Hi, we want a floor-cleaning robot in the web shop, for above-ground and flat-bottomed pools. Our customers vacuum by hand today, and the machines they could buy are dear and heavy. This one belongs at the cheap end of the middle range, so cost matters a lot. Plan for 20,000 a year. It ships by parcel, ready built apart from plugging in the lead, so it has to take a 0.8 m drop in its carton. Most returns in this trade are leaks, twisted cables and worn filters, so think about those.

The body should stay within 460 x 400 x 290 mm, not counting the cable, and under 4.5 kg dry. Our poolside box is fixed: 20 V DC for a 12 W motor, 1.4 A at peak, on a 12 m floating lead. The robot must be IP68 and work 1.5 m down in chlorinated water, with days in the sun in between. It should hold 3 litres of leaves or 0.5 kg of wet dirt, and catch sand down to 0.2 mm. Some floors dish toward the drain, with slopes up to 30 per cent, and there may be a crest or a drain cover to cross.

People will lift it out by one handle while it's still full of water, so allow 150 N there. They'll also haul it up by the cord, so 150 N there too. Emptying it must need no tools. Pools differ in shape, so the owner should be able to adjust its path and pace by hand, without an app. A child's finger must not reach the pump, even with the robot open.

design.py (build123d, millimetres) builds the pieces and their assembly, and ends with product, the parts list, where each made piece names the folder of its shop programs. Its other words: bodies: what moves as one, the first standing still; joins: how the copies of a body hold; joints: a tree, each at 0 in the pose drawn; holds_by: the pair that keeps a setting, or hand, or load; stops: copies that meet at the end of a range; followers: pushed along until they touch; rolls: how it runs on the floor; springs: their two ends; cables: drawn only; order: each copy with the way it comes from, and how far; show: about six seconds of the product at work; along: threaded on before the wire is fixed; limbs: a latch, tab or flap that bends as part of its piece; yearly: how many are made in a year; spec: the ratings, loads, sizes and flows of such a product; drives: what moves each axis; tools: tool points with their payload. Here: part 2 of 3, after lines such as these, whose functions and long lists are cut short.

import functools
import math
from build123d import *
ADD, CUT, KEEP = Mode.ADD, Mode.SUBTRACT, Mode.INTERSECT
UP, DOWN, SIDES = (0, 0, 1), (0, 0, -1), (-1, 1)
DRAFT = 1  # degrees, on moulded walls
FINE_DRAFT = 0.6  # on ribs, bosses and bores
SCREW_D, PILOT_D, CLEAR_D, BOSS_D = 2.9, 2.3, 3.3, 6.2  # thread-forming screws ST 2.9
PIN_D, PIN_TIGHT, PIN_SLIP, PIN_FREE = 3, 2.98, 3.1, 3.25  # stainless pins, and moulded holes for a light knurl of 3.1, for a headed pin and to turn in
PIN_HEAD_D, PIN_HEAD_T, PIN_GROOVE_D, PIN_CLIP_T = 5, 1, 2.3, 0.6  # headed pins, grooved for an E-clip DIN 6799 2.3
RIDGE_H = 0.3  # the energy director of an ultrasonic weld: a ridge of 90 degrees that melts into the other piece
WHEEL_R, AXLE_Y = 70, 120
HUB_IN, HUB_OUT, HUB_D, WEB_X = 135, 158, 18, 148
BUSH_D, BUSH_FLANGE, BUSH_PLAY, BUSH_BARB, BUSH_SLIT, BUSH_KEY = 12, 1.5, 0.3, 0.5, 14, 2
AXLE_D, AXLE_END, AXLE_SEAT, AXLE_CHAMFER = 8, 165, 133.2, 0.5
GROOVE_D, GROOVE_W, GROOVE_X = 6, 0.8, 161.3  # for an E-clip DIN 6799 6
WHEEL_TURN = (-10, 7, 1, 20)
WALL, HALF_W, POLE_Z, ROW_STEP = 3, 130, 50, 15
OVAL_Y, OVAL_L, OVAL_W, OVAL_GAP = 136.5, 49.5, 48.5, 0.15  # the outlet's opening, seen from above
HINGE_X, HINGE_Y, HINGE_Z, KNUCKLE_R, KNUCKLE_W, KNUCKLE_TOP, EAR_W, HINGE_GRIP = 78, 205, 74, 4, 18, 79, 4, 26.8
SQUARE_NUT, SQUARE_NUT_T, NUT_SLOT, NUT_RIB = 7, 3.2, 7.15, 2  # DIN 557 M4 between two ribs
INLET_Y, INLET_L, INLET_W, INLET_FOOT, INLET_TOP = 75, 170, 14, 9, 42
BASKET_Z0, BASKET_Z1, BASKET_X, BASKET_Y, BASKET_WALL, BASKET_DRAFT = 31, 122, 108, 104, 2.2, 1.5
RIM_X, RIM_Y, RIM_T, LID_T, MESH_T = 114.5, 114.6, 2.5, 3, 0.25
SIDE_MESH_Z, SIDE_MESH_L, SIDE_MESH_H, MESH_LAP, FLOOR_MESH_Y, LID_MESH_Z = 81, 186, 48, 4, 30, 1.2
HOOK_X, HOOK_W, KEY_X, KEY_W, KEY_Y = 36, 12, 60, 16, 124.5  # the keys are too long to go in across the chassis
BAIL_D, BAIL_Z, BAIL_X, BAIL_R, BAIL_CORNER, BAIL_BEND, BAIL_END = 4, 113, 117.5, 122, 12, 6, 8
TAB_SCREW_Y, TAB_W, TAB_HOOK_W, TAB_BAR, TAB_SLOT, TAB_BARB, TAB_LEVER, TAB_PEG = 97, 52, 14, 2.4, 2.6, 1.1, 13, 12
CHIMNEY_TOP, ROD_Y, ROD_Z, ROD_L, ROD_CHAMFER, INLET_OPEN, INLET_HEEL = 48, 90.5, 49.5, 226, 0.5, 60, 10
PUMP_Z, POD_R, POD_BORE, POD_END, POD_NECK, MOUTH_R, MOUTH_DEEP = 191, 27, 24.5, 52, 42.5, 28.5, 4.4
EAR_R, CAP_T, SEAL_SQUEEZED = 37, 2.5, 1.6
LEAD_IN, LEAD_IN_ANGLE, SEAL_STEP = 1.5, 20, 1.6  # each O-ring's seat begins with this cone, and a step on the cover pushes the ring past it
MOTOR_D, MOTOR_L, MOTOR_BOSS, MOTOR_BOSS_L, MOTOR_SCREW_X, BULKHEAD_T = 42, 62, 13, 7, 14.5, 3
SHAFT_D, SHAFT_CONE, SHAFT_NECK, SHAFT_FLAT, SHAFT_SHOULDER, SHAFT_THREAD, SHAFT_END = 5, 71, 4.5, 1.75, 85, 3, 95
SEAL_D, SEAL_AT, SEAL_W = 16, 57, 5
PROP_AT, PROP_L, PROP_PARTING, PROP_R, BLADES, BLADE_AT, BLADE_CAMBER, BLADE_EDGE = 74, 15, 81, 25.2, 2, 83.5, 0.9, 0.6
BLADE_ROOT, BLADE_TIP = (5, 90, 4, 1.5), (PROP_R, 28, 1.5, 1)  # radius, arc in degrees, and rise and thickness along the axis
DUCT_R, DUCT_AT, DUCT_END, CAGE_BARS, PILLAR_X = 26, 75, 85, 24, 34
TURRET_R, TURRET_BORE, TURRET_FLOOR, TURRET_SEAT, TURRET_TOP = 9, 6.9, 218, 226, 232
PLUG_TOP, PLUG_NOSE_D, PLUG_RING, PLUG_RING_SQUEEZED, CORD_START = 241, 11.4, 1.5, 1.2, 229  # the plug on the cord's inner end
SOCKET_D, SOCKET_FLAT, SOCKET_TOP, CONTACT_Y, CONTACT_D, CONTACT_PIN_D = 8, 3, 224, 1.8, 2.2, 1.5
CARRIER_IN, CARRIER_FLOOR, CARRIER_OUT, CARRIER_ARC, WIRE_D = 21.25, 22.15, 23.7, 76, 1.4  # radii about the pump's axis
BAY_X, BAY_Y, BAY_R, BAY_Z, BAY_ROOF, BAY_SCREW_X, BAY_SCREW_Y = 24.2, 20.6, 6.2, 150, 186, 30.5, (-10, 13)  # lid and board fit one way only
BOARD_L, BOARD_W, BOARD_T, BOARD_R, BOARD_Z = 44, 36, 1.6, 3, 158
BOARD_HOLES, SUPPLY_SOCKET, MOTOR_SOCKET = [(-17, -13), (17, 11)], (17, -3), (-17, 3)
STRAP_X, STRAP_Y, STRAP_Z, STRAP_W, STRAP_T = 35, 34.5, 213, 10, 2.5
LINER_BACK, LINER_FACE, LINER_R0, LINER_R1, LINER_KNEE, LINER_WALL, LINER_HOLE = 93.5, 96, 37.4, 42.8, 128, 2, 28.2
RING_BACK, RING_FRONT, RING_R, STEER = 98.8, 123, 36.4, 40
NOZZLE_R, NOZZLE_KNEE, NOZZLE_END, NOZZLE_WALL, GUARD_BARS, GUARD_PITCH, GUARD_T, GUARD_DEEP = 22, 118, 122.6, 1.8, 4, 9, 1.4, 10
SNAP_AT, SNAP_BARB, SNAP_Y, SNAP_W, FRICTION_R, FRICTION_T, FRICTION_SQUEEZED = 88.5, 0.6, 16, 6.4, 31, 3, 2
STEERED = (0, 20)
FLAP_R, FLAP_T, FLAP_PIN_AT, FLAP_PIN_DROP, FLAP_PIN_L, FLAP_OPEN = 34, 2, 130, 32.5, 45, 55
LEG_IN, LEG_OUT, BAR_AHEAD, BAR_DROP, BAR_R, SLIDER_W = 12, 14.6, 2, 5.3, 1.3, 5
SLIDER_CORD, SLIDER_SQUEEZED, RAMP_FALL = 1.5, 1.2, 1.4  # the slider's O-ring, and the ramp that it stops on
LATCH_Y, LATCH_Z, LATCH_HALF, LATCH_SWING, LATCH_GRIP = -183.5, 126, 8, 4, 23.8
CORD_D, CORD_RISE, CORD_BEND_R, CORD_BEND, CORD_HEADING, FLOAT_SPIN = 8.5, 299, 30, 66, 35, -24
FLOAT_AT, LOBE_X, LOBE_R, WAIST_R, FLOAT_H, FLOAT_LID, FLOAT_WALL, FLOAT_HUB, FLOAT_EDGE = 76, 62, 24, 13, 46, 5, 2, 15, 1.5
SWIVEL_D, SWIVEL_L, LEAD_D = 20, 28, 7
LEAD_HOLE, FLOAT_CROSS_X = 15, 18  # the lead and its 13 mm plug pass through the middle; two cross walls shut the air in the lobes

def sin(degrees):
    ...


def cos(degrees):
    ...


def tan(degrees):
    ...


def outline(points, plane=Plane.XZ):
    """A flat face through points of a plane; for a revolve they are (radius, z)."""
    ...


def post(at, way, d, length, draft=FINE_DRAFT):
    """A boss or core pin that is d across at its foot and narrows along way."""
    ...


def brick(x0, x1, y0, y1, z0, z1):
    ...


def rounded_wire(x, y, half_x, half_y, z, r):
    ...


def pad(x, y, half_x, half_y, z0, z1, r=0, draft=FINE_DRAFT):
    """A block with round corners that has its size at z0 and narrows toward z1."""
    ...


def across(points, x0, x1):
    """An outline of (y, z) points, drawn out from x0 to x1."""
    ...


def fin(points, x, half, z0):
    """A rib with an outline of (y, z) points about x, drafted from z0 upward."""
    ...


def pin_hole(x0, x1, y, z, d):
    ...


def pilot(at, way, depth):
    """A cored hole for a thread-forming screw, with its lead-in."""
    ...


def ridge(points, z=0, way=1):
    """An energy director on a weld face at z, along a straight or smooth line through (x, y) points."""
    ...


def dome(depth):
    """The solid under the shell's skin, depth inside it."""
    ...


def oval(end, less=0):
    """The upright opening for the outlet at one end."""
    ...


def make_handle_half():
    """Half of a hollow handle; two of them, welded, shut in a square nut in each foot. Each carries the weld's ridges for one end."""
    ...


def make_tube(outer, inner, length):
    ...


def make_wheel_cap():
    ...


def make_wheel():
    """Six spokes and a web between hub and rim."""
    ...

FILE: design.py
def make_wheel_bush():
    """It is keyed in the hub and snaps over its outer face; the axle then keeps the barbs out."""
    bore, outer, end = (AXLE_D + BUSH_PLAY) / 2, BUSH_D / 2 - 0.05, HUB_OUT + BUSH_FLANGE
    back, barb = HUB_IN - BUSH_FLANGE, BUSH_D / 2 + BUSH_BARB
    with BuildPart() as barbs:
        revolve(outline([(outer - 1, HUB_OUT + 0.15), (barb, HUB_OUT + 0.15), (barb, HUB_OUT + 0.4), (outer - 0.1, end), (outer - 1, end)]), Axis.Z)
        add(brick(-3, 3, -10, 10, HUB_OUT, end), mode=KEEP)
    with BuildPart() as bush:
        revolve(outline([(bore + 0.3, back), (8, back), (8, HUB_IN), (outer + (HUB_OUT - HUB_IN) * tan(FINE_DRAFT), HUB_IN), (outer, HUB_OUT), (outer - 0.3, end), (bore, end), (bore, back + 0.3)]), Axis.Z)
        add([barbs.part, *(brick(side * (bore + 1), side * (outer + 1.3), -BUSH_KEY / 2, BUSH_KEY / 2, HUB_IN - 0.5, HUB_IN + 2.6) for side in SIDES)])
        add(brick(-10, 10, -2, 2, end - BUSH_SLIT, end), mode=CUT)
    return bush.part


def make_axle():
    r, c = AXLE_D / 2, AXLE_CHAMFER
    half = [(r, GROOVE_X), (GROOVE_D / 2, GROOVE_X), (GROOVE_D / 2, GROOVE_X + GROOVE_W), (r, GROOVE_X + GROOVE_W), (r, AXLE_END - c), (r - c, AXLE_END), (0, AXLE_END)]
    with BuildPart() as axle:
        revolve(outline([(a, -b) for a, b in half[::-1]] + half), Axis.Z)
    return axle.part


# ---------------------------------------------------------------- the basket

def basket_half(z):
    """Half of the basket's outer width and length at a height."""
    grow = (z - BASKET_Z0) * tan(BASKET_DRAFT)
    return BASKET_X + grow, BASKET_Y + grow


def basket_body(depth, top=BASKET_Z1):
    x, y = basket_half(BASKET_Z0 + depth)
    return pad(0, 0, x - depth, y - depth, BASKET_Z0 + depth, top, 10 - depth, -BASKET_DRAFT)


def side_mesh_plane(side):
    """The inner face of a side wall, z toward the outside."""
    return Plane((side * (basket_half(SIDE_MESH_Z)[0] - BASKET_WALL), 0, SIDE_MESH_Z), x_dir=(0, side, 0), z_dir=(side * cos(BASKET_DRAFT), 0, -sin(BASKET_DRAFT)))


def floor_mesh_plane(end):
    """The floor's inner face between the inlets, z toward the outside."""
    return Plane((0, end * FLOOR_MESH_Y, BASKET_Z0 + BASKET_WALL), x_dir=(1, 0, 0), z_dir=DOWN)


def chimney(end, more, z0=BASKET_Z0, z1=CHIMNEY_TOP):
    """The basket's inlet, which stands over the chassis' one."""
    return pad(0, end * INLET_Y, INLET_L / 2 + 2.6 + more, INLET_W / 2 + 2.6 + more, z0, z1, 5.6 + more, DRAFT)


def make_side_mesh():
    with BuildPart() as mesh:
        Box(SIDE_MESH_L, SIDE_MESH_H, MESH_T, align=(Align.CENTER, Align.CENTER, Align.MAX))
    return mesh.part


HOOK_Y, HOOK_Z = AXLE_Y - AXLE_D / 2, WHEEL_R - AXLE_D / 2
SCREENS = [side_mesh_plane(side) for side in SIDES] + [floor_mesh_plane(end) for end in SIDES]
BAIL_REST = math.degrees(math.asin((BASKET_Z1 + BAIL_D / 2 - BAIL_Z) / BAIL_R))  # it lies on the keys


def hook_lane(x):
    """Between the drafted sides of a pair of hooks."""
    return pad(x, 0, HOOK_W / 2 + 0.3, AXLE_Y + 10, BASKET_Z1, HOOK_Z - 10)


def make_basket():
    """Screens, heat-sealed inside its sides and its floor, let the water out; it goes in either end first, but not across."""
    hook = [(RIM_Y - 3, BASKET_Z1), (RIM_Y, BASKET_Z1), (HOOK_Y - 0.05, HOOK_Z), (HOOK_Y + 2.8, HOOK_Z), (HOOK_Y + 2.8, HOOK_Z - 0.8), (HOOK_Y - 0.6, HOOK_Z - 6), (HOOK_Y - 2.2, HOOK_Z - 6)]
    gusset = [(end * y, z) for end in SIDES for y, z in [(KEY_Y - 0.3, BASKET_Z1 - 1), (KEY_Y - 0.8, BASKET_Z1 - 12), (BASKET_Y, BASKET_Z1 - 28)][::end]]  # under the keys
    window = (SIDE_MESH_L - 2 * MESH_LAP + 8) / 3
    with BuildPart() as basket:
        add(basket_body(0))
        add(pad(0, 0, RIM_X, RIM_Y, BASKET_Z1, BASKET_Z1 - RIM_T, 14, DRAFT))
        add([pad(side * KEY_X, 0, KEY_W / 2, KEY_Y, BASKET_Z1, BASKET_Z1 - RIM_T, 3, DRAFT) for side in SIDES])
        add([across(gusset, side * KEY_X - 2, side * KEY_X + 2) & pad(side * KEY_X, 0, 0.9, KEY_Y, BASKET_Z1, BASKET_Z0) for side in SIDES])
        add([post((side * BASKET_X, 0, BAIL_Z), (side, 0, 0), 2 * BAIL_D + 1, BAIL_X - BAIL_BEND - BASKET_X - 0.2, 3) for side in SIDES])
        add(basket_body(BASKET_WALL, BASKET_Z1 + 1), mode=CUT)
        add([chimney(end, 2, BASKET_Z0 + 0.5) for end in SIDES])
        add([chimney(end, 0, BASKET_Z0 - 1, CHIMNEY_TOP + 1) for end in SIDES], mode=CUT)
        add([pad(0, end * INLET_Y, INLET_L / 2 + 3.6, INLET_W / 2 + 3.6, BASKET_Z0, BASKET_Z0 + 1.5, 6.6, 40) for end in SIDES], mode=CUT)  # lead-in for the chassis' inlets
        for x in (side * HOOK_X for side in SIDES):  # they click under the axles, and let go at some 8 N on the bail
            add([across([(end * y, z) for y, z in hook], x - HOOK_W, x + HOOK_W) & hook_lane(x) for end in SIDES])
        for screen in SCREENS:
            with BuildSketch(screen):
                with GridLocations(window, 1, 3, 1):
                    RectangleRounded(window - 8, SIDE_MESH_H - 2 * MESH_LAP, 4)
            extrude(amount=BASKET_WALL + 1, taper=-3, mode=CUT)
        add([pin_hole(-120, 120, end * ROD_Y, ROD_Z, PIN_D + 0.15) for end in SIDES] + [pin_hole(-120, 120, 0, BAIL_Z, BAIL_D + 0.3)], mode=CUT)
    return basket.part


def make_bail():
    """The basket's handle, about its pivot and lying toward -y; its ends spring into the side walls."""
    tip = BAIL_X - BAIL_BEND - BAIL_END
    with BuildPart() as bail:
        with BuildLine() as path:
            FilletPolyline((-tip, 0), (-BAIL_X, 0), (-BAIL_X, -BAIL_R), (BAIL_X, -BAIL_R), (BAIL_X, 0), (tip, 0), radius=[BAIL_BEND, BAIL_CORNER, BAIL_CORNER, BAIL_BEND])
        with BuildSketch(Plane.YZ.offset(-tip)):
            Circle(BAIL_D / 2)
        sweep(path=path.line)
        chamfer([edge for face in bail.faces().filter_by(GeomType.PLANE) for edge in face.edges()], ROD_CHAMFER)
    return bail.part


def inlet_heel_angle():
    """How far the heel of a shut inlet flap stands behind the plumb line, so that it meets the chimney when open."""
    wall = INLET_Y + INLET_W / 2 + 4.6 - (ROD_Z - INLET_HEEL - BASKET_Z0 - 0.5) * tan(DRAFT)
    return INLET_OPEN - math.degrees(math.asin((ROD_Y - wall - 1.2) / INLET_HEEL))


def make_inlet_flap():
    """A ribbed non-return flap about its rod, which runs along x; the flap lies toward -y. It is heavier than water and falls shut."""
    half, seat, reach, a = INLET_L / 2 + 6, CHIMNEY_TOP - ROD_Z, ROD_Y - INLET_Y + INLET_W / 2 + 5, inlet_heel_angle()
    outer = basket_half(ROD_Z)[0] - BASKET_WALL - 0.8
    tip = (INLET_HEEL * sin(a), -INLET_HEEL * cos(a))
    with BuildPart() as flap:
        add(pad(0, -(reach + 2.2) / 2, half, (reach - 2.2) / 2, seat, seat + 1.6, 2, DRAFT))
        add(pad(0, -reach / 2 - 1, half - 3, 0.6, seat + 1, seat + 4))
        add([pad(x, -reach / 2 - 1, 0.6, reach / 2 - 3, seat + 1, seat + 4) for x in (-60, -20, 20, 60)])
        for side in SIDES:
            x = side * (half - 12)
            add([pin_hole(x, side * outer, 0, 0, 6.4), brick(x, side * (half - 2), -4, 0, seat, seat + 2.4)])
            add(across([(-1.5, -1.5), (tip[0] - 1.1 * cos(a), tip[1] - 1.1 * sin(a)), (tip[0] + 1.1 * cos(a), tip[1] + 1.1 * sin(a)), (2, 1.5)], x, x + side * 3))
            add(pin_hole(x, x + side * 3, *tip, 2.4))
        add(pin_hole(-120, 120, 0, 0, PIN_FREE + 0.1), mode=CUT)
    return flap.part


def make_flap_rod():
    with BuildPart() as rod:
        Cylinder(PIN_D / 2, ROD_L)
        chamfer(rod.edges().filter_by(GeomType.CIRCLE), ROD_CHAMFER)
    return rod.part


LID_MESH_X, LID_MESH_Y = BASKET_X - 3, TAB_SCREW_Y - 5


def make_lid_mesh():
    """It goes a little slack as the frame shrinks round it: its fine wires can't hold the frame out, so the mould has its allowance."""
    with BuildPart() as mesh:
        Box(2 * LID_MESH_X, 2 * LID_MESH_Y, MESH_T)
    return mesh.part


def make_basket_lid():
    """A frame, moulded round its screen, which lies in the middle of its depth; z = 0 lies on the basket's rim."""
    x, y = (v - BASKET_WALL - 0.25 for v in basket_half(BASKET_Z1))
    pitch_x, pitch_y = LID_MESH_X - MESH_LAP + 3, (2 * (LID_MESH_Y - MESH_LAP) + 6) / 3
    with BuildPart() as lid:
        add(pad(0, 0, RIM_X, RIM_Y, 0, LID_T, 14, DRAFT))
        add(pad(0, 0, x, y, 0, -6, 9.5, 3).cut(pad(0, 0, x - 2, y - 2, 0, -6, 7.5, -DRAFT)))
        add(pad(0, 0, 0.9, y - 1, 0, -5))
        add([pad(0, side * pitch_y / 2, x - 1, 0.9, 0, -5) for side in SIDES])
        for end in SIDES:  # each tab's boss, and the peg that sets it square
            add([post((0, end * TAB_SCREW_Y, 0), DOWN, BOSS_D, 7), post((-end * TAB_PEG, end * TAB_SCREW_Y, LID_T), UP, 2.9, 1.8, 3)])
        with GridLocations(pitch_x, pitch_y, 2, 3):
            add([pad(0, 0, pitch_x / 2 - 3, pitch_y / 2 - 3, LID_MESH_Z, z, 4, -3) for z in (0, LID_T)], mode=CUT)
        add(Pos(0, 0, LID_MESH_Z) * make_lid_mesh(), mode=CUT)
        add([pilot((0, end * TAB_SCREW_Y, LID_T), DOWN, 8.2) for end in SIDES], mode=CUT)
        add([pad(0, end * (RIM_Y + 1.5), TAB_HOOK_W / 2 + 1, 3, 0, LID_T, draft=-DRAFT) for end in SIDES], mode=CUT)  # the tabs' hooks pass here
    return lid.part


TAB_EDGE = RIM_Y - TAB_SCREW_Y + 0.2


def make_lid_tab():
    """A red catch on each end of the lid; its origin is under its screw, and its hook goes under the basket's rim at +x.

    The hook rocks on two torsion bars, 16 long. It is free at 11 degrees and 8 N, and at 14 degrees (23 MPa of shear) its lever meets the stop.
    """
    edge, drop, out, barb = TAB_EDGE, LID_T + RIM_T + 0.1, TAB_EDGE + TAB_BAR, TAB_EDGE - 0.2 - TAB_BARB
    hook = [(edge, 2), (edge + 0.12, TAB_LEVER), (out - 0.6, TAB_LEVER), (out, 2), (out, 0), (out - 0.6, -drop - 3.2), (edge + 0.5, -drop - 3.2), (barb, -drop - 0.5), (barb, -drop), (edge, -drop)]
    with BuildPart() as tab:
        with BuildSketch():
            Polygon((-5, -TAB_PEG - 5), (edge - 8, -TAB_W / 2), (out, -TAB_W / 2), (out, TAB_W / 2), (edge - 8, TAB_W / 2), (-5, TAB_PEG + 5), align=None)
            fillet(vertices(), 1.5)
            Circle(CLEAR_D / 2, mode=CUT)
            with Locations((0, TAB_PEG)):
                Circle(1.55, mode=CUT)
            with Locations((edge - TAB_SLOT / 2, 0)):
                SlotOverall(TAB_W - 6, TAB_SLOT, rotation=90, mode=CUT)
        extrude(amount=2)
        extrude(outline(hook, Plane.XZ), amount=TAB_HOOK_W / 2, both=True)
        add([pad(edge - TAB_SLOT - 1, 0, 1, TAB_HOOK_W / 2, 2, TAB_LEVER - 1.5), pad(edge - TAB_SLOT - 4, 0, 3, 0.8, 2, TAB_LEVER - 4)])
    return tab.part


# ---------------------------------------------------------------- the pump

FRONT = Pos(0, 0, PUMP_Z) * Rot(90, 0, 0)
ENDS = [FRONT, Rot(0, 0, 180) * FRONT]  # the places of what is built along the pump's axis
EARS = [(EAR_R * cos(a), EAR_R * sin(a)) for a in (45, 135, 225, 315)]
BAY_SCREWS = [(side * BAY_SCREW_X, y) for side in SIDES for y in BAY_SCREW_Y]
SPIGOT_R, CAGE_AT, LEAD_IN_W = POD_BORE - 0.15, POD_END + CAP_T, LEAD_IN * tan(LEAD_IN_ANGLE)


def pod_bore(to):
    """The pod's bore from a mouth, with the O-ring's seat, down to a depth."""
    step, seat = POD_END - MOUTH_DEEP, SPIGOT_R + SEAL_SQUEEZED
    points = [(0, to), (POD_BORE - (step - to) * tan(FINE_DRAFT), to), (POD_BORE, step), (seat, step), (seat, POD_END - LEAD_IN), (seat + LEAD_IN_W, POD_END), (0, POD_END)]
    return Solid.revolve(outline(points), 360, Axis.Z)


BULKHEAD_HOLES = [(0, MOTOR_BOSS + 0.1), (-MOTOR_SCREW_X, 3.4), (MOTOR_SCREW_X, 3.4)]
POD_BORES = [BULKHEAD_T + MOTOR_L / 2, -MOTOR_L / 2]  # where the front and the rear bore end
BAY_OUTSIDE = [(BAY_Z, BAY_X + 3.7, BAY_Y + 3.5, 3.6), (PUMP_Z - 1, BAY_X + 3.2, BAY_Y + 4, 2.8)]  # height, half sizes, corner


def bay_outline(z, x, y, corner):
    half = [(x, corner - y), (x, y - corner), (x - corner, y), (corner - x, y)]
    return Wire.make_polygon([(s * a, s * b, z) for s in (1, -1) for a, b in half])


def beyond_neck():
    """All that lies outside the back of a mouth and its ears, which is a flat cone for draft."""
    r = EAR_R + 5
    return Solid.revolve(outline([(0, POD_NECK), (POD_R - 1, POD_NECK), (r, POD_NECK + (r - POD_R) * tan(3)), (r, 2 * POD_END), (0, 2 * POD_END)]), 360, Axis.Z)


def bay_pad(more, z0, z1, draft=FINE_DRAFT):
    """The outline of the bay lid's spigot, larger by more."""
    return pad(0, 0, BAY_X - 0.15 + more, BAY_Y - 0.15 + more, z0, z1, BAY_R - 0.15 + more, draft)


def turret_bore():
    """From above: the lead-in, the O-ring's seat, the room for the plug's nose and the hole for the socket."""
    nose, socket = PLUG_NOSE_D / 2 + 0.15, SOCKET_D / 2 + 0.2
    points = [(0, PUMP_Z + MOTOR_D / 2), (socket, PUMP_Z + MOTOR_D / 2), (socket, TURRET_FLOOR), (nose, TURRET_FLOOR), (nose + 0.08, TURRET_SEAT - 0.3), (nose + 0.3, TURRET_SEAT),
              (TURRET_BORE - 0.01, TURRET_SEAT), (TURRET_BORE + 0.04, TURRET_TOP - LEAD_IN), (TURRET_BORE + LEAD_IN_W, TURRET_TOP), (0, TURRET_TOP)]
    return Solid.revolve(outline(points), 360, Axis.Z)


def make_motor_pod():
    """A dry tube with a bulkhead for the motor, a turret for the cord above and a bay for the board below."""
    web = across([(-1.6, 0), (1.6, 0), (1.45, POD_END - POD_NECK), (-1.45, POD_END - POD_NECK)], POD_R, EAR_R - 1)
    with BuildPart() as mouth:
        add(post((0, 0, POD_NECK), UP, 2 * MOUTH_R, POD_END - POD_NECK))
        with Locations(Pos(0, 0, POD_NECK)):
            with PolarLocations(0, 4, 45):
                add([post((EAR_R, 0, 0), UP, BOSS_D + 0.3, POD_END - POD_NECK), web])
        add([pilot((x, y, POD_END), DOWN, 10) for x, y in EARS], mode=CUT)
        add(beyond_neck(), mode=KEEP)
    with BuildPart() as pod:
        add(post((0, -POD_NECK - 1, PUMP_Z), (0, 1, 0), 2 * POD_R, 2 * POD_NECK + 2, 0))
        add([end * mouth.part for end in ENDS])
        add(post((0, 0, TURRET_TOP), DOWN, 2 * TURRET_R, 22, -DRAFT))
        add(Solid.make_loft([bay_outline(*row) for row in BAY_OUTSIDE], ruled=True))
        add([post((x, y, BAY_Z), UP, BOSS_D + 0.3, 10) for x, y in BAY_SCREWS])
        add([end * pod_bore(to) for end, to in zip(ENDS, POD_BORES)], mode=CUT)
        cuts = [bay_pad(0.15, BAY_Z + MOUTH_DEEP - 0.1, BAY_ROOF), bay_pad(SEAL_SQUEEZED, BAY_Z + LEAD_IN, BAY_Z + MOUTH_DEEP, 0)]
        cuts += [bay_pad(SEAL_SQUEEZED + LEAD_IN_W, BAY_Z, BAY_Z + LEAD_IN, LEAD_IN_ANGLE), turret_bore()]
        cuts += [post((x, 1 - MOTOR_L / 2, PUMP_Z), (0, -1, 0), d, 6, 0) for x, d in BULKHEAD_HOLES]
        cuts += [pilot((x, y, BAY_Z), UP, 8.2) for x, y in BAY_SCREWS]
        add(cuts, mode=CUT)
    return pod.part


def eared(r, points, inner=0):
    """A disc with four ears for screws."""
    with BuildSketch() as flange:
        Circle(r)
        with PolarLocations((r + EAR_R) / 2 - 2, 4, 45):
            SlotCenterToCenter(EAR_R - r + 4, 8)
        with Locations(points):
            Circle(CLEAR_D / 2, mode=CUT)
        if inner:
            Circle(inner, mode=CUT)
    return flange.sketch


def make_pod_cap():
    """It shuts an end of the pod and holds two lip seals. Its hub slides on the boss round one of the motor's two ball bearings, so that the seals run true and the can is held at both ends."""
    r, nose, bore, start = SEAL_D / 2 - 0.02, SEAL_AT + 2 * SEAL_W + 0.6, MOTOR_BOSS / 2 + 0.04, MOTOR_L / 2 + BULKHEAD_T + 0.4
    seated = MOTOR_L / 2 + MOTOR_BOSS_L + 0.3
    hub = [(bore + 0.5, start), (bore + 2.2, start), (bore + 2.5, POD_END), (r + 2.5, POD_END), (r + 2.5, CAGE_AT), (r + 2.3, nose), (r + 0.3, nose), (r, nose - 0.5), (r - 0.1, SEAL_AT),
           (bore - (SEAL_AT - seated) * tan(DRAFT), SEAL_AT), (bore, seated), (bore, start + 1)]
    step, end, shoulder = POD_END - SEAL_STEP, POD_END - MOUTH_DEEP - 3, SPIGOT_R + SEAL_SQUEEZED - 0.15
    spigot = [(SPIGOT_R - 2.1, POD_END), (SPIGOT_R - 2, end), (SPIGOT_R - 0.6, end), (SPIGOT_R - 0.05, end + 1), (SPIGOT_R, POD_END - MOUTH_DEEP), (SPIGOT_R, step), (shoulder, step), (shoulder, POD_END)]
    with BuildPart() as cap:
        extrude(Pos(0, 0, POD_END) * eared(32, EARS, r + 1), amount=CAP_T)
        revolve(outline(hub), Axis.Z)
        revolve(outline(spigot), Axis.Z)
    return cap.part


CAGE_INSIDE = [(CAGE_AT, DUCT_R + 2.7), (DUCT_AT, DUCT_R + 2.35)]  # how far the bars' flat backs lie from the axis


def make_intake_cage():
    """With the shell open, its bars keep fingers from the propeller, which runs in the duct at their end."""
    (_, foot), (_, head) = CAGE_INSIDE
    profile = [(foot, CAGE_AT), (foot + 2.4, CAGE_AT), (head + 1.8, DUCT_AT + 6), (head - 1, DUCT_AT + 6), (head - 1, DUCT_AT), (head, DUCT_AT)]
    bar = Rot(0, 0, -90) * fin(profile, 0, 1.15, CAGE_AT)
    with BuildPart() as cage:
        extrude(Pos(0, 0, CAGE_AT) * eared(32, EARS, foot + 0.4), amount=CAP_T)
        revolve(outline([(DUCT_R + 0.8, DUCT_AT), (head - 0.05, DUCT_AT), (head - 0.25, DUCT_END), (DUCT_R, DUCT_END), (DUCT_R + 0.15, DUCT_AT + 1.2)]), Axis.Z)
        with PolarLocations(0, CAGE_BARS):
            add(bar)
        for side in SIDES:  # the liner is screwed to these
            x = side * PILLAR_X
            add([post((x, 0, CAGE_AT), UP, BOSS_D + 1, LINER_BACK - CAGE_AT), pad(x - side * 3.4, 0, 1.2, 1, CAGE_AT, DUCT_AT + 5)])
            add([post((x, 0, CAGE_AT), UP, 3.6, LINER_BACK - CAGE_AT - 11), pilot((x, 0, LINER_BACK), DOWN, 8.5)], mode=CUT)
    return cage.part


def blade_line(row, side=0):
    """Points on a blade's root or tip from the leading to the trailing edge: on its middle line, or on its back (-1) or its face (1)."""
    r, arc, rise, thick = row
    points = []
    for u in (-cos(a) for a in range(0, 181, 15)):
        z = BLADE_AT + rise * u / 2 - BLADE_CAMBER * (1 - u**2) + side * (thick - (thick - BLADE_EDGE) * u**4) / 2
        points.append(Vector(r * cos(arc * u / 2), r * sin(arc * u / 2), z))
    return points


def along_blade(*lines):
    """The solid that has these lines as its edges."""
    return Solid.make_loft([Wire.make_polygon(corners) for corners in zip(*lines)])


def make_propeller():
    """Two thin, cambered blades throw the jet. Turning backward behind a shut flap, they take little torque and still hold it shut."""
    with BuildPart() as propeller:
        revolve(outline([(0, PROP_AT), (5, PROP_AT), (5.42, PROP_AT + 0.5), (5.5, PROP_PARTING), (5.42, PROP_AT + PROP_L - 0.5), (5, PROP_AT + PROP_L), (0, PROP_AT + PROP_L)]), Axis.Z)
        with PolarLocations(0, BLADES):
            add(along_blade(blade_line(BLADE_ROOT, -1), blade_line(BLADE_TIP, -1), blade_line(BLADE_TIP, 1), blade_line(BLADE_ROOT, 1)))
        with BuildSketch(Plane.XY.offset(SHAFT_SHOULDER)):  # the shaft's flat drives it, and the nut clamps it on the shoulder
            Circle(SHAFT_NECK / 2 + 0.02)
            with Locations((0, SHAFT_FLAT + 0.02)):
                Rectangle(6, 2, align=(Align.CENTER, Align.MIN), mode=CUT)
        extrude(amount=PROP_AT - SHAFT_SHOULDER, taper=-FINE_DRAFT, mode=CUT)
        add(post((0, 0, SHAFT_SHOULDER - 1), UP, SHAFT_THREAD + 0.02, PROP_L, -FINE_DRAFT) & brick(-5, 5, -5, 5, SHAFT_SHOULDER, SHAFT_END), mode=CUT)
    return propeller.part


def make_bay_lid():
    """z = 0 lies on the bay's mouth; the board is screwed to its bosses."""
    with BuildPart() as lid:
        with BuildSketch():
            RectangleRounded(2 * BAY_X + 7.2, 2 * BAY_Y + 7, 5)
            with Locations([(0, y) for y in BAY_SCREW_Y]):
                SlotCenterToCenter(2 * BAY_SCREW_X, 8)
            with Locations(BAY_SCREWS):
                Circle(CLEAR_D / 2, mode=CUT)
        extrude(amount=-CAP_T)
        add([bay_pad(SEAL_SQUEEZED - 0.15, 0, SEAL_STEP), bay_pad(0.02, SEAL_STEP, MOUTH_DEEP + 1), bay_pad(-0.02, MOUTH_DEEP + 1, MOUTH_DEEP + 2.2, 25)])
        add(bay_pad(-1.9, 0, MOUTH_DEEP + 3, -DRAFT), mode=CUT)
        add([post((s * x, y, 0), UP, BOSS_D if s > 0 else 3, BOARD_Z - BAY_Z) for x, y in BOARD_HOLES for s in SIDES])
        add([pilot((x, y, BOARD_Z - BAY_Z), DOWN, 8.5) for x, y in BOARD_HOLES], mode=CUT)
    return lid.part


def make_control_board():
    with BuildPart() as board:
        with BuildSketch():
            RectangleRounded(BOARD_L, BOARD_W, BOARD_R)
            with Locations(BOARD_HOLES):
                Circle(1.6, mode=CUT)
        extrude(amount=BOARD_T)
    return board.part

def trough(r):
    """A U about the pod's axis that opens a little up to the straps' ears."""
    top, splay = STRAP_Z - PUMP_Z, 1.5
    x, z = r * cos(splay), -r * sin(splay)
    wide = x + (top - z) * tan(splay)
    legs = Wire.make_polygon([(x, -10, z), (wide, -10, top), (-wide, -10, top), (-x, -10, z)], close=False)
    return Solid.extrude(Face(Wire([Edge.make_three_point_arc((-x, -10, z), (0, -10, -r), (x, -10, z)), *legs.edges()])), (0, 20, 0))


def make_pod_strap():
    """A stirrup under the pod, about the pod's axis; its ears are screwed to the shell."""
    top = STRAP_Z - PUMP_Z
    with BuildPart() as strap:
        add([trough(POD_R + STRAP_T), brick(-STRAP_X - 5, STRAP_X + 5, -10, 10, top - STRAP_T, top)])
        add(trough(POD_R), mode=CUT)
        add(pad(0, 0, STRAP_X + 4.5, STRAP_W / 2, top, -POD_R - 5, 3), mode=KEEP)
        add([post((side * STRAP_X, 0, top), DOWN, CLEAR_D, 4, 0) for side in SIDES], mode=CUT)
    return strap.part


def socket_shape(more, z0, z1, draft=FINE_DRAFT):
    """The socket's head, keyed by a flat at -x."""
    return post((0, 0, z0), UP, SOCKET_D + 2 * more, z1 - z0, draft) & pad(10, 0, 10 + SOCKET_FLAT + more, 10, z0, z1, draft=draft)


def make_socket_carrier():
    """The pod's socket, about the pump's axis. Its arm holds the two supply leads against the bore, clear of the motor, down to the bay."""
    top, floor, half = SOCKET_TOP - PUMP_Z, TURRET_FLOOR - PUMP_Z, CONTACT_Y + WIRE_D / 2 + 1
    sector = outline([(-SOCKET_D / 2 - 2, 0), (0, 0), (40 * sin(CARRIER_ARC), 40 * cos(CARRIER_ARC)), (40, 40), (-SOCKET_D / 2 - 2, 40)])

    def barrel(r, y=0, half_y=10):
        return post((0, y - half_y, 0), (0, 1, 0), 2 * r, 2 * half_y, 0)

    with BuildPart() as carrier:
        add(barrel(CARRIER_OUT) & pad(0, 0, 40, half + 0.25, 0, 40))
        extrude(sector, amount=10, both=True, mode=KEEP)
        add([post((0, 0, CARRIER_IN - 1), UP, SOCKET_D + 0.55, floor - CARRIER_IN + 0.7), socket_shape(0, floor - 0.3, top - 0.5), socket_shape(-0.07, top - 0.5, top, 35)])
        add(barrel(CARRIER_IN), mode=CUT)
        for y in (side * CONTACT_Y for side in SIDES):  # a contact drops into each hole, and its lead down the slit into the groove
            add(pad(20, y, 20, WIRE_D / 2 - 0.1, 0, 40, draft=-FINE_DRAFT).cut(barrel(CARRIER_FLOOR)), mode=CUT)
            add(post((0, y, CARRIER_FLOOR), UP, CONTACT_D - 0.05, top, 0), mode=CUT)
    return carrier.part


def make_socket_contact():
    with BuildPart() as contact:
        top, bore = SOCKET_TOP - PUMP_Z - CARRIER_FLOOR - 0.3, CONTACT_PIN_D / 2
        revolve(outline([(0, 0), (CONTACT_D / 2, 0), (CONTACT_D / 2, top), (bore + 0.2, top), (bore, top - 0.3), (bore, top - 6), (0, top - 6)]), Axis.Z)
    return contact.part


def make_plug_pin():
    """z = 0 lies at the end of the cord's jacket, where a core is crimped in."""
    r, tip, collar = CONTACT_PIN_D / 2, TURRET_FLOOR + 1 - CORD_START, SOCKET_TOP + 2 - CORD_START
    with BuildPart() as pin:
        revolve(outline([(0, tip), (r - 0.3, tip), (r, tip + 0.5), (r, collar), (r + 0.4, collar), (r + 0.4, collar + 1), (r + 0.1, collar + 1), (r + 0.1, 0), (0, 0)]), Axis.Z)
    return pin.part


PLUG_PINS = [Pos(0, side * CONTACT_Y, CORD_START - TURRET_FLOOR) for side in SIDES]
PLUG_SHOULDER = TURRET_SEAT + PLUG_RING + 0.7


def make_pod_plug():
    """Moulded onto two pins and 12 mm of the cord's jacket, which it fuses with, once the crown plate is threaded on; z = 0 lies on the turret's floor."""
    nose, body, shoulder, top = PLUG_NOSE_D / 2, TURRET_BORE - 0.1, PLUG_SHOULDER - TURRET_FLOOR, PLUG_TOP - TURRET_FLOOR
    with BuildPart() as plug:
        revolve(outline([(0, 0), (nose - 0.5, 0), (nose - 0.09, 0.8), (nose, shoulder), (body, shoulder), (body - 0.14, top), (0, top)]), Axis.Z)
        add([socket_shape(0.15, 0, SOCKET_TOP - TURRET_FLOOR + 0.3), post((0, 0, CORD_START - TURRET_FLOOR), UP, CORD_D, top, 0), *(at * make_plug_pin() for at in PLUG_PINS)], mode=CUT)
    return plug.part


def make_motor_can():
    """Brushed motor with a double shaft in two ball bearings, each in a boss; its front, at +z, has two M3 threads."""
    r, half, bore, boss = MOTOR_D / 2, MOTOR_L / 2, SHAFT_D / 2 + 0.1, MOTOR_BOSS / 2
    end = [(r, half - 1), (r - 1, half), (boss, half), (boss, half + MOTOR_BOSS_L - 0.5), (boss - 0.5, half + MOTOR_BOSS_L), (bore, half + MOTOR_BOSS_L)]
    with BuildPart() as can:
        revolve(outline([(a, -b) for a, b in end[::-1]] + end + [(bore, half - 6), (14.5, half - 6), (14.5, -half + 10), (bore, -half + 10)]), Axis.Z)
        with Locations((-12, -8, -half - 2.5), (12, -8, -half - 2.5)):
            Box(0.6, 3, 5)
        add([post((side * MOTOR_SCREW_X, 0, half), DOWN, 3, 4.5, 0) for side in SIDES], mode=CUT)
    return can.part


def make_motor_rotor():
    """Thread and flat are thinner than the seals' lips, which meet the shaft on a polished cone of 14 degrees."""
    r, neck, thread = SHAFT_D / 2, SHAFT_NECK / 2, SHAFT_THREAD / 2
    end = [(r, SHAFT_CONE), (neck, SHAFT_CONE + 1), (neck, SHAFT_SHOULDER - 0.15), (neck - 0.15, SHAFT_SHOULDER), (thread, SHAFT_SHOULDER), (thread, SHAFT_END - 0.4), (thread - 0.4, SHAFT_END), (0, SHAFT_END)]
    with BuildPart() as rotor:
        revolve(outline([(a, -b) for a, b in end[::-1]] + [(r, -20), (14, -20), (14, 24), (r, 24)] + end), Axis.Z)
        add([brick(-3, 3, SHAFT_FLAT, 4, s * (PROP_AT - 1), s * SHAFT_SHOULDER) for s in SIDES], mode=CUT)
    return rotor.part


def make_shaft_seal():
    """Lip seal 5 x 16 x 5, open toward the water at +z."""
    r, outer, w = SHAFT_D / 2, SEAL_D / 2, SEAL_W
    with BuildPart() as seal:
        revolve(outline([(outer - 0.4, 0), (outer, 0.5), (outer, w), (outer - 1.4, w), (outer - 1.4, 1.4), (r + 1.6, 1.4), (r + 1.9, w - 0.4), (r + 1, w - 0.4), (r - 0.05, w - 1.4), (r + 0.7, 1.4), (r + 0.8, 0)]), Axis.Z)
    return seal.part


def make_o_ring(middle_r, cord):
    with BuildPart() as ring:
        Torus(middle_r, cord / 2)
    return ring.part


def make_bay_o_ring():
    path = rounded_wire(0, 0, BAY_X - 0.15 + SEAL_SQUEEZED / 2, BAY_Y - 0.15 + SEAL_SQUEEZED / 2, 0, BAY_R - 0.15 + SEAL_SQUEEZED / 2)
    with BuildPart() as ring:
        with BuildSketch(Plane(path @ 0, z_dir=path % 0)):
            Circle(1)
        sweep(path=path)
    return ring.part


# ---------------------------------------------------------------- the outlets

def liner_cone(more, start):
    grow = lambda s: LINER_R0 + more + (LINER_R1 - LINER_R0) * (s - LINER_FACE) / (LINER_KNEE - LINER_FACE)
    with BuildSketch(Plane.XZ) as section:
        Polygon((0, start), (grow(start), start), (LINER_R1 + more, LINER_KNEE), (LINER_R1 + more + 0.8, 200), (0, 200), align=None)
        fillet([v for v in section.vertices() if abs(v.Y - LINER_KNEE) < 0.1], 60 + more)
    return FRONT * Solid.revolve(section.sketch.face(), 360, Axis.Z)


def make_outlet_liner():
    """The grey funnel at the front; its rim lies flush in the shell and carries the steering scale."""
    cup = liner_cone(LINER_WALL, LINER_BACK)
    ticks = [FRONT * Rot(0, 0, a) * brick(-0.4, 0.4, 30, 50, LINER_BACK - 3 - 2 * (a % 20 == 0), LINER_FACE + 2) for a in range(-30, 31, 10)]
    ticks.append(brick(-0.4, 0.4, -OVAL_Y - OVAL_L, -OVAL_Y - OVAL_L + 12, PUMP_Z - LINER_R1 - 4.5, PUMP_Z - LINER_R1))  # the mark at the bottom of the rim
    with BuildPart() as liner:
        add(oval(-1, OVAL_GAP).fuse(cup) & dome(0))
        add(dome(WALL).cut(cup), mode=CUT)
        add(liner_cone(0, LINER_FACE), mode=CUT)
        add(Compound(ticks).cut(Pos(0, 0, -0.5) * dome(0)), mode=CUT)
        for side in SIDES:  # the pointer's stops
            add(FRONT * Rot(0, 0, -side * STEER) * pad(side * 2.2, RING_R + 1.7, 1.3, 1.35, LINER_FACE - 1, LINER_FACE + 8, draft=DRAFT))
        add(FRONT * post((0, 0, LINER_BACK + 1), DOWN, 2 * (LINER_HOLE + LINER_WALL), LINER_BACK + 1 - SNAP_AT, DRAFT))  # the ring snaps behind this collar
        holes = [post((0, 0, SNAP_AT), UP, 2 * LINER_HOLE, LINER_FACE - SNAP_AT, -DRAFT), *(post((side * PILLAR_X, 0, LINER_BACK - 0.01), UP, CLEAR_D, 3, 0) for side in SIDES)]
        add([FRONT * hole for hole in holes], mode=CUT)
    return liner.part


BAR_Y, BAR_Z = -FLAP_PIN_DROP - BAR_DROP, FLAP_PIN_AT + BAR_AHEAD
TAIL_DROP, TAIL_AHEAD = BAR_DROP + BAR_R + 0.2, BAR_AHEAD - 0.8  # the corner of each leg that meets the ring's chin
LUG_TOP, CHIN_Y, CHIN_UNDER = 2.9 - FLAP_PIN_DROP, -38.2, RING_FRONT - 2
CHIN_Z = FLAP_PIN_AT + TAIL_AHEAD * cos(FLAP_OPEN) - TAIL_DROP * sin(FLAP_OPEN)
SLEEVE_R, SLEEVE_BACK, LAND_AT = LINER_HOLE - 0.2, DUCT_END + 0.4, LINER_FACE + FRICTION_SQUEEZED
NOZZLE = [(DUCT_R + 0.2, SLEEVE_BACK), (DUCT_R, RING_BACK), (NOZZLE_R + 0.08, NOZZLE_KNEE), (NOZZLE_R, NOZZLE_END)]


def nozzle_bore(more):
    return Solid.revolve(outline([(0, SLEEVE_BACK), *((r + more, z) for r, z in NOZZLE), (0, NOZZLE_END)]), 360, Axis.Z)


def make_outlet_ring():
    """It snaps into the liner on four fingers, whose ramps let go at some 200 N when it is levered out. Its pointer turns it; two lugs carry the flap.

    Inside it a nozzle speeds the jet up, and bars with gaps under 8 mm take the swirl out and keep fingers from the propeller.
    """
    section = [(SLEEVE_R - 0.4, SLEEVE_BACK), (SLEEVE_R, SLEEVE_BACK + 1.2), (SLEEVE_R, LAND_AT - 0.05), (FRICTION_R, LAND_AT), (FRICTION_R + 0.1, RING_BACK),
               (RING_R, RING_BACK + 0.4), (RING_R - 0.1, RING_BACK + 3), (RING_R - 1.6, RING_BACK + 4), (FLAP_R + 0.2, RING_FRONT), (FLAP_R - 2.2, RING_FRONT),
               (FLAP_R - 2.5, RING_BACK + 3.2), (FLAP_R - 3.2, RING_BACK + 2.5), (DUCT_R + NOZZLE_WALL + 0.3, RING_BACK + 2.5), (DUCT_R + NOZZLE_WALL - 0.6, RING_BACK + 3.2),
               (NOZZLE_R + NOZZLE_WALL + 0.08, NOZZLE_KNEE), (NOZZLE_R + NOZZLE_WALL, NOZZLE_END), *NOZZLE[::-1]]
    low, tip, edge = -FLAP_PIN_DROP - 2.8, LINER_HOLE + SNAP_BARB, LEG_OUT + 0.4
    with BuildPart() as barbs:
        revolve(outline([(SLEEVE_R - 1, SLEEVE_BACK), (SLEEVE_R - 0.1, SLEEVE_BACK), (tip, SNAP_AT - 0.8), (tip, SNAP_AT - SNAP_BARB * tan(35)), (LINER_HOLE - 1, SNAP_AT + tan(35))]), Axis.Z)
        add(Compound([brick(-40, 40, side * (SNAP_Y - SNAP_W / 2 - 0.5), side * (SNAP_Y + SNAP_W / 2 + 0.5), SLEEVE_BACK, LAND_AT) for side in SIDES]), mode=KEEP)
    with BuildPart() as chin:  # it stops both legs of the flap; the further the slider is pushed over, the sooner its heel meets the ramp
        ramp = [(-edge, CHIN_Z), (-LEG_IN, CHIN_Z), (LEG_IN - SLIDER_W, CHIN_Z - RAMP_FALL), (LEG_IN + 0.2, CHIN_Z - RAMP_FALL), (LEG_IN + 0.2, CHIN_Z), (edge, CHIN_Z)]
        extrude(outline([*ramp, (edge, CHIN_UNDER - 4), (-edge, CHIN_UNDER - 4)]), amount=40, both=True)
        add(across([(-29, CHIN_UNDER - 2.5), (CHIN_Y, CHIN_UNDER), (CHIN_Y + 0.1, CHIN_Z + 1), (-34, CHIN_Z + 1), (-33.9, RING_FRONT - 0.2), (-29, RING_FRONT - 0.2)], -20, 20), mode=KEEP)
        add(post((0, 0, RING_BACK), UP, 2 * FLAP_R - 2, 40, 0), mode=CUT)
    with BuildPart() as guard:
        with GridLocations(GUARD_PITCH, 1, GUARD_BARS, 1):
            add(pad(0, 0, GUARD_T / 2, DUCT_R, NOZZLE_END, NOZZLE_END - GUARD_DEEP))
        add(nozzle_bore(NOZZLE_WALL / 2), mode=KEEP)
    with BuildPart() as ring:
        revolve(outline(section), Axis.Z)
        add([barbs.part, chin.part, guard.part])
        add(fin([(33, RING_BACK + 0.6), (RING_R - 0.1, RING_BACK + 0.6), (42, RING_BACK + 3.4), (42, RING_BACK + 4.6), (33, RING_BACK + 15)], 0, 1, RING_BACK))
        for side in SIDES:
            add(fin([(LUG_TOP, RING_BACK + 2), (LUG_TOP - 1.2, RING_BACK + 2), (low, FLAP_PIN_AT), (LUG_TOP - 0.1, FLAP_PIN_AT)], side * (LEG_OUT + 1.8), 1.8, RING_BACK))
            add(pin_hole(side * (LEG_OUT + 0.3), side * (FLAP_PIN_L / 2 + 0.3), -FLAP_PIN_DROP, FLAP_PIN_AT, 5.8))
        add(pin_hole(-30, 30, -FLAP_PIN_DROP, FLAP_PIN_AT, PIN_FREE), mode=CUT)
        slits = [side * SNAP_Y + way * (SNAP_W / 2 + 0.8) for side in SIDES for way in SIDES]
        add([brick(-40, 40, y - 0.8, y + 0.8, SLEEVE_BACK, LAND_AT - 0.3) for y in slits], mode=CUT)
    return ring.part


def make_friction_washer():  # closed-cell sponge; squeezed by a third it seals the ring and holds it with 0.35 N m
    return make_tube(2 * FRICTION_R, 2 * SLEEVE_R, FRICTION_T)


def make_outlet_flap():
    face, top = RING_FRONT + FLAP_T, 13
    y, z, tail = BAR_Y, BAR_Z, -FLAP_PIN_DROP - TAIL_DROP
    flank = [(top + LEG_OUT + 1, face - 0.5), (top + LEG_OUT + 1, face + 3.5), (-FLAP_PIN_DROP + 4, FLAP_PIN_AT + 3.3), (y, z + BAR_R + 0.4), (tail, z + 0.6), (tail, FLAP_PIN_AT + TAIL_AHEAD), (-FLAP_PIN_DROP - 3, FLAP_PIN_AT - 2.6), (-FLAP_PIN_DROP, face - 0.5)]
    with BuildPart() as rib:
        with BuildSketch(Plane.XY.offset(face - 0.5)):
            with Locations((0, top - 40)):
                SlotCenterToCenter(80, 2 * LEG_OUT, rotation=90)
                SlotCenterToCenter(80, 2 * LEG_IN, rotation=90, mode=CUT)
        extrude(amount=12)
        add(across(flank, -20, 20), mode=KEEP)
    with BuildPart() as flap:
        with BuildSketch(Plane.XY.offset(RING_FRONT)):
            Circle(FLAP_R)
            with Locations((0, -FLAP_PIN_DROP)):
                Rectangle(40, 5, align=(Align.CENTER, Align.MAX), mode=CUT)
            with Locations([(side * (LEG_OUT + 10.1), LUG_TOP + 0.3) for side in SIDES]):
                Rectangle(20, 6, align=(Align.CENTER, Align.MAX), mode=CUT)
        extrude(amount=FLAP_T)
        add([rib.part, pin_hole(-LEG_IN - 1, LEG_IN + 1, y, z, 2 * BAR_R)])
        dome_at = Plane((0, top - 1, face - 10), x_dir=(0, 0, 1), z_dir=(0, 1, 0)).rotated((0, 90, 0))
        add(Solid.make_sphere(13.5, dome_at) & brick(-20, 20, -10, 30, face - 0.5, face + 10))
        add([Solid.make_sphere(11.5, dome_at), pin_hole(-30, 30, -FLAP_PIN_DROP, FLAP_PIN_AT, PIN_TIGHT)], mode=CUT)
    return flap.part


def make_speed_slider():
    """It rides on the flap's pin, which is its z, and straddles the flap's bar; x points out of the outlet."""
    back = RING_FRONT + FLAP_T + 0.2 - FLAP_PIN_AT
    with BuildPart() as slider:
        with BuildSketch():
            Polygon((back, 7), (back, 0.5), (-3.2, -1.6), (-1.8, -6.4), (4.6, -5.8), (6.6, -2.8), (6.6, 3), (3, 5), (-2, 7), align=None)
            fillet(vertices(), 0.8)
            with Locations((BAR_AHEAD, -BAR_DROP - 2)):
                SlotCenterToCenter(4, 2 * BAR_R + 0.3, rotation=90, mode=CUT)
            Circle(PIN_D / 2 + 0.08, mode=CUT)
        extrude(amount=SLIDER_W / 2, both=True)
        with BuildSketch():  # the pocket for the O-ring that keeps it where it is set
            with Locations((-4, 0)):
                SlotCenterToCenter(8, PIN_D + 2 * SLIDER_SQUEEZED)
        extrude(amount=SLIDER_CORD / 2 + 0.2, both=True, mode=CUT)
    return slider.part


# ---------------------------------------------------------------- the cord and its float

HEADING = Pos(0, 0, CORD_RISE) * Rot(0, 0, -CORD_HEADING)
PLUG = HEADING * Pos(0, CORD_BEND_R * (1 - cos(CORD_BEND)), CORD_BEND_R * sin(CORD_BEND)) * Rot(-CORD_BEND, 0, 0) * Rot(0, 0, FLOAT_SPIN)
FLOAT = PLUG * Pos(0, 0, FLOAT_AT)
BOOT_L, NUT_AT, NUT_L, SOCKET_AT, THREAD_D, CORD_IN = 17, 38, 24, 48, 28, 32
FERRULE_D, FERRULE_L = 12, 4
BOOT_ROOT = [(CORD_D / 2, BOOT_L + 5), (7, BOOT_L + 5), (7, BOOT_L + 3), (5.5, BOOT_L + 3), (5.5, BOOT_L)]  # keyed into the plug


def make_cord():
    with BuildPart() as cord:
        with BuildLine() as path:
            straight = Line((0, 0, CORD_START), (0, 0, CORD_RISE))
            bend = TangentArc(straight @ 1, PLUG.position, tangent=UP)
            Line(bend @ 1, (PLUG * Pos(0, 0, CORD_IN)).position)
        with BuildSketch(Plane.XY.offset(CORD_START)):
            Circle(CORD_D / 2)
        sweep(path=path.line)
        add(PLUG * post((0, 0, CORD_IN), DOWN, FERRULE_D, FERRULE_L, 0))  # the plug is moulded round this ferrule
    return cord.part


def make_cord_boot():
    ribs = [p for k in range(3) for p in ((6 + k / 2, 4 * k + 1), (6.3 + k / 2, 4 * k + 3.5), (5.4 + k / 2, 4 * k + 3.8), (5.4 + k / 2, 4 * k + 4.7))]
    with BuildPart() as boot:
        revolve(outline([(CORD_D / 2, 0), (5.4, 0), *ribs, (7.6, 13), (7.8, BOOT_L), *BOOT_ROOT[::-1]]), Axis.Z)
    return boot.part


def make_cord_plug():
    """Two keyed contacts ahead of a collar that the nut draws against the socket."""
    ferrule = [(0, CORD_IN), (FERRULE_D / 2, CORD_IN), (FERRULE_D / 2, CORD_IN - FERRULE_L), (CORD_D / 2, CORD_IN - FERRULE_L)]
    with BuildPart() as plug:
        revolve(outline([*ferrule, *BOOT_ROOT, (8.2, BOOT_L), (11, 29), (11.8, NUT_AT), (11.8, NUT_AT + 4), (13.4, NUT_AT + 4), (13.4, SOCKET_AT), (9.9, SOCKET_AT), (9.7, SOCKET_AT + 12), (0, SOCKET_AT + 12)]), Axis.Z)
        add([post((x, 0, SOCKET_AT + 12), DOWN, 2.5, 9, 0) for x in (-4, 4)] + [brick(-1.6, 1.6, 8, 11, SOCKET_AT + 1, SOCKET_AT + 12)], mode=CUT)
    return plug.part


def make_plug_nut():
    top = NUT_AT + NUT_L
    with BuildPart() as nut:
        revolve(outline([(12, NUT_AT), (15, NUT_AT), (16.3, NUT_AT + 1.5), (17.3, top), (THREAD_D / 2, top), (THREAD_D / 2, NUT_AT + 4), (12, NUT_AT + 4)]), Axis.Z)
        with BuildSketch(Plane.XY.offset(top)):
            with PolarLocations(17.6, 24):
                SlotOverall(4.4, 2.4)
        extrude(amount=-11)
    return nut.part


def make_swivel_socket():
    """The turning part of the sealed two-pole swivel: socket, two pins, two finger lugs and the spindle."""
    top = NUT_AT + NUT_L + 1
    with BuildPart() as socket:
        revolve(outline([(10, SOCKET_AT), (THREAD_D / 2, SOCKET_AT), (THREAD_D / 2, top), (16, top), (16, top + 5), (11, FLOAT_AT - 3), (6, FLOAT_AT - 3), (6, FLOAT_AT + 18), (0, FLOAT_AT + 18), (0, SOCKET_AT + 12.5), (10, SOCKET_AT + 12.5)]), Axis.Z)
        add([post((x, 0, SOCKET_AT + 13), DOWN, 2.5, 9, 0) for x in (-4, 4)] + [brick(-1.5, 1.5, 8.2, 11, SOCKET_AT + 2, SOCKET_AT + 13)])
        add(Rot(0, 0, 45) * pin_hole(-23, 23, 0, top + 3.5, 7))
    return socket.part


def make_swivel_body():
    with BuildPart() as body:
        revolve(outline([(6.1, -2.5), (12, -2.5), (12, 0), (SWIVEL_D / 2, 0), (SWIVEL_D / 2, SWIVEL_L), (0, SWIVEL_L), (0, 18.2), (6.1, 18.2)]), Axis.Z)
    return body.part


def bow(z, less):
    """The float's outline: two round lobes and a hollow waist."""
    r = (LOBE_X**2 + WAIST_R**2 - LOBE_R**2) / (2 * (LOBE_R - WAIST_R))
    k = (LOBE_R - less) / (r + LOBE_R)
    x, y = LOBE_X * (1 - k), (r + WAIST_R) * k
    return Wire([edge for s in SIDES for edge in (Edge.make_three_point_arc((s * x, -s * y, z), (s * (LOBE_X + LOBE_R - less), 0, z), (s * x, s * y, z)),
                                                   Edge.make_three_point_arc((s * x, s * y, z), (0, s * (WAIST_R - less), z), (-s * x, s * y, z)))])


def float_room(z0, z1, less, draft=DRAFT, edge=0):
    """The bow and its hub, less inside the outline at z0, narrowing toward z1, where its edge may be rounded."""
    lobes = Solid.make_loft([bow(z0, less), bow(z1, less + abs(z1 - z0) * tan(draft))], ruled=True)
    hub = post((0, 0, z0), (0, 0, z1 - z0), 2 * (FLOAT_HUB - less), abs(z1 - z0), draft)
    if edge:
        lobes, hub = (solid.fillet(edge, solid.faces().sort_by(Axis.Z, reverse=z1 > z0)[0].edges()) for solid in (lobes, hub))
    return lobes.fuse(hub)


def make_float_body():
    with BuildPart() as body:
        add(float_room(FLOAT_LID, FLOAT_H, 0, 3, FLOAT_EDGE))
        walls = [pad(side * FLOAT_CROSS_X, 0, 0.7, LOBE_R, FLOAT_LID, FLOAT_H, draft=-FINE_DRAFT) for side in SIDES]
        add(float_room(FLOAT_LID, FLOAT_H - FLOAT_WALL, FLOAT_WALL, 3).cut(*walls), mode=CUT)
        add(post((0, 0, FLOAT_H), UP, LEAD_HOLE + 5, 3, 8))
        add([post((0, 0, FLOAT_H - FLOAT_WALL), UP, LEAD_HOLE + 0.5, 6, 3), post((0, 0, FLOAT_H - FLOAT_WALL), UP, LEAD_HOLE + 2.5, 1.5, 45)], mode=CUT)
    return body.part


def make_float_lid():
    """A lip sets it in the body; the weld's ridge runs round the rim and across both walls."""
    middle, foot = FLOAT_WALL / 2, FLOAT_LID - 0.1
    with BuildPart() as lid:
        add(float_room(FLOAT_LID, 0, 0, 3, FLOAT_EDGE))
        add(float_room(foot, FLOAT_LID + RIDGE_H, middle - RIDGE_H - 0.13, 45).cut(float_room(foot, FLOAT_LID + RIDGE_H, middle + RIDGE_H + 0.13, -45)))
        notches = [pad(side * FLOAT_CROSS_X, 0, 0.9, LOBE_R, FLOAT_LID, FLOAT_LID + 3, draft=-DRAFT) for side in SIDES]
        add(float_room(FLOAT_LID - 0.5, FLOAT_LID + 2, FLOAT_WALL + 0.15).cut(float_room(FLOAT_LID - 1, FLOAT_LID + 3, FLOAT_WALL + 1.3, 0), *notches))
        walls = [pad(side * FLOAT_CROSS_X, 0, 0.9, LOBE_R, FLOAT_LID, 0, draft=-DRAFT) for side in SIDES]
        add(float_room(FLOAT_LID, FLOAT_WALL, FLOAT_WALL + 1.3).cut(*walls), mode=CUT)
        add([ridge([(side * FLOAT_CROSS_X, end * (WAIST_R + 0.15)) for end in SIDES], FLOAT_LID) for side in SIDES])
        add(post((0, 0, 1), UP, SWIVEL_D + 3.8, 6))
        add([post((0, 0, 0), UP, SWIVEL_D + 0.05, 8, -FINE_DRAFT), post((-LOBE_X - 8, 0, 0), UP, 6, 0.8, 10)], mode=CUT)
    return lid.part


# ---------------------------------------------------------------- standard parts, A4 stainless

def make_screw(d, length, head_d, head_h, point):
    with BuildPart() as screw:
        tip = [(0, -length), (0.3, -length), (d / 2, 0.8 * d - length)] if point else [(0, -length), (d / 2 - 0.35, -length), (d / 2, 0.35 - length)]
        revolve(outline([*tip, (d / 2, 0), (head_d / 2, 0), (head_d / 2, 0.55 * head_h), (head_d / 3, head_h), (0, head_h)]), Axis.Z)
        with BuildSketch(Plane.XY.offset(head_h)):
            Rectangle(d, d / 4)
            Rectangle(d / 4, d)
        extrude(amount=-0.6 * head_h, mode=CUT)
    return screw.part


def make_lock_nut():  # ISO 10511 M3
    with BuildPart() as nut:
        with BuildSketch():
            RegularPolygon(5.5 / 2, 6, major_radius=False)
        extrude(amount=2.4)
        Cylinder(2.6, 4, align=(Align.CENTER, Align.CENTER, Align.MIN))
        Cylinder(SHAFT_THREAD / 2, 8, mode=CUT)
    return nut.part


def make_square_nut():
    with BuildPart() as nut:
        with BuildSketch():
            Rectangle(SQUARE_NUT, SQUARE_NUT)
            Circle(2, mode=CUT)
        extrude(amount=SQUARE_NUT_T)
    return nut.part


def make_headed_pin(grip):
    """z = 0 lies in the middle of its grip, the head at +z."""
    r, head, half, groove = PIN_D / 2, PIN_HEAD_D / 2, grip / 2, -grip / 2 - PIN_CLIP_T - 0.05
    with BuildPart() as pin:
        revolve(outline([(0, groove - 1.5), (r - 0.4, groove - 1.5), (r, groove - 1), (r, groove), (PIN_GROOVE_D / 2, groove), (PIN_GROOVE_D / 2, -half), (r, -half), (r, half),
                         (head, half), (head, half + PIN_HEAD_T), (0, half + PIN_HEAD_T)]), Axis.Z)
    return pin.part


def make_pin(length, d=PIN_D):
    with BuildPart() as pin:
        Cylinder(d / 2, length, align=(Align.CENTER, Align.CENTER, Align.MIN))
        chamfer(pin.edges().filter_by(GeomType.CIRCLE), 0.3)
    return pin.part


def make_push_on_washer():
    with BuildPart() as washer:
        revolve(outline([(4.8, 0), (3.4, 0), (PIN_D / 2 - 0.03, 1), (PIN_D / 2 - 0.03, 1.3), (3.5, 0.25), (4.8, 0.25)]), Axis.Z)
    return washer.part


def make_e_clip(groove, outer, thick):
    mouth = 0.43 * groove
    with BuildPart() as clip:
        with BuildSketch():
            Circle(outer / 2)
            Circle(groove / 2, mode=CUT)
            Polygon((0, -mouth), (groove / 3, -mouth), (0.6 * outer, -1.5 * mouth), (0.6 * outer, 1.5 * mouth), (groove / 3, mouth), (0, mouth), align=None, mode=CUT)
        extrude(amount=thick)
    return clip.part


FLIP, ALONG_X = Rot(180, 0, 0), Rot(0, 90, 0)
HUBS = [Pos(0, end * AXLE_Y, WHEEL_R) * Rot(turn, 0, 0) * Rot(0, 90 * side, 0) * Rot(0, 0, 90 + 90 * side) for (side, end), turn in zip(((-1, -1), (-1, 1), (1, -1), (1, 1)), WHEEL_TURN)]
OUTLETS = [end * Rot(0, 0, -turn) for end, turn in zip(ENDS, STEERED)]
SLIDERS = [at * Pos(LEG_IN - SLIDER_W / 2, -FLAP_PIN_DROP, FLAP_PIN_AT) * Rot(0, -90, 0) for at in OUTLETS]
TURNS = [Rot(0, 0, 180), Rot(0, 0, 0)]  # for what is built at +y and also stands at -y
HINGE_PINS = [Plane((side * HINGE_X, HINGE_Y, HINGE_Z), x_dir=(0, -1, 0), z_dir=(side, 0, 0)).location for side in SIDES]
LATCH_PIN = Pos(0, LATCH_Y, LATCH_Z) * ALONG_X

if __name__ == "__main__":
    screw, long_screw = (make_screw(SCREW_D, length, 5.5, 2.4, True) for length in (9.5, 13))
    handle_half, handle_nut, handle_screw, handle_washer = make_handle_half(), make_square_nut(), make_screw(4, 12, 8, 3.1, False), make_tube(9, 4.3, 0.8)
    wheel, cap, bush, axle, axle_washer, clip = make_wheel(), make_wheel_cap(), make_wheel_bush(), make_axle(), make_tube(16, 8.4, 1.6), make_e_clip(GROOVE_D, 12, 0.7)
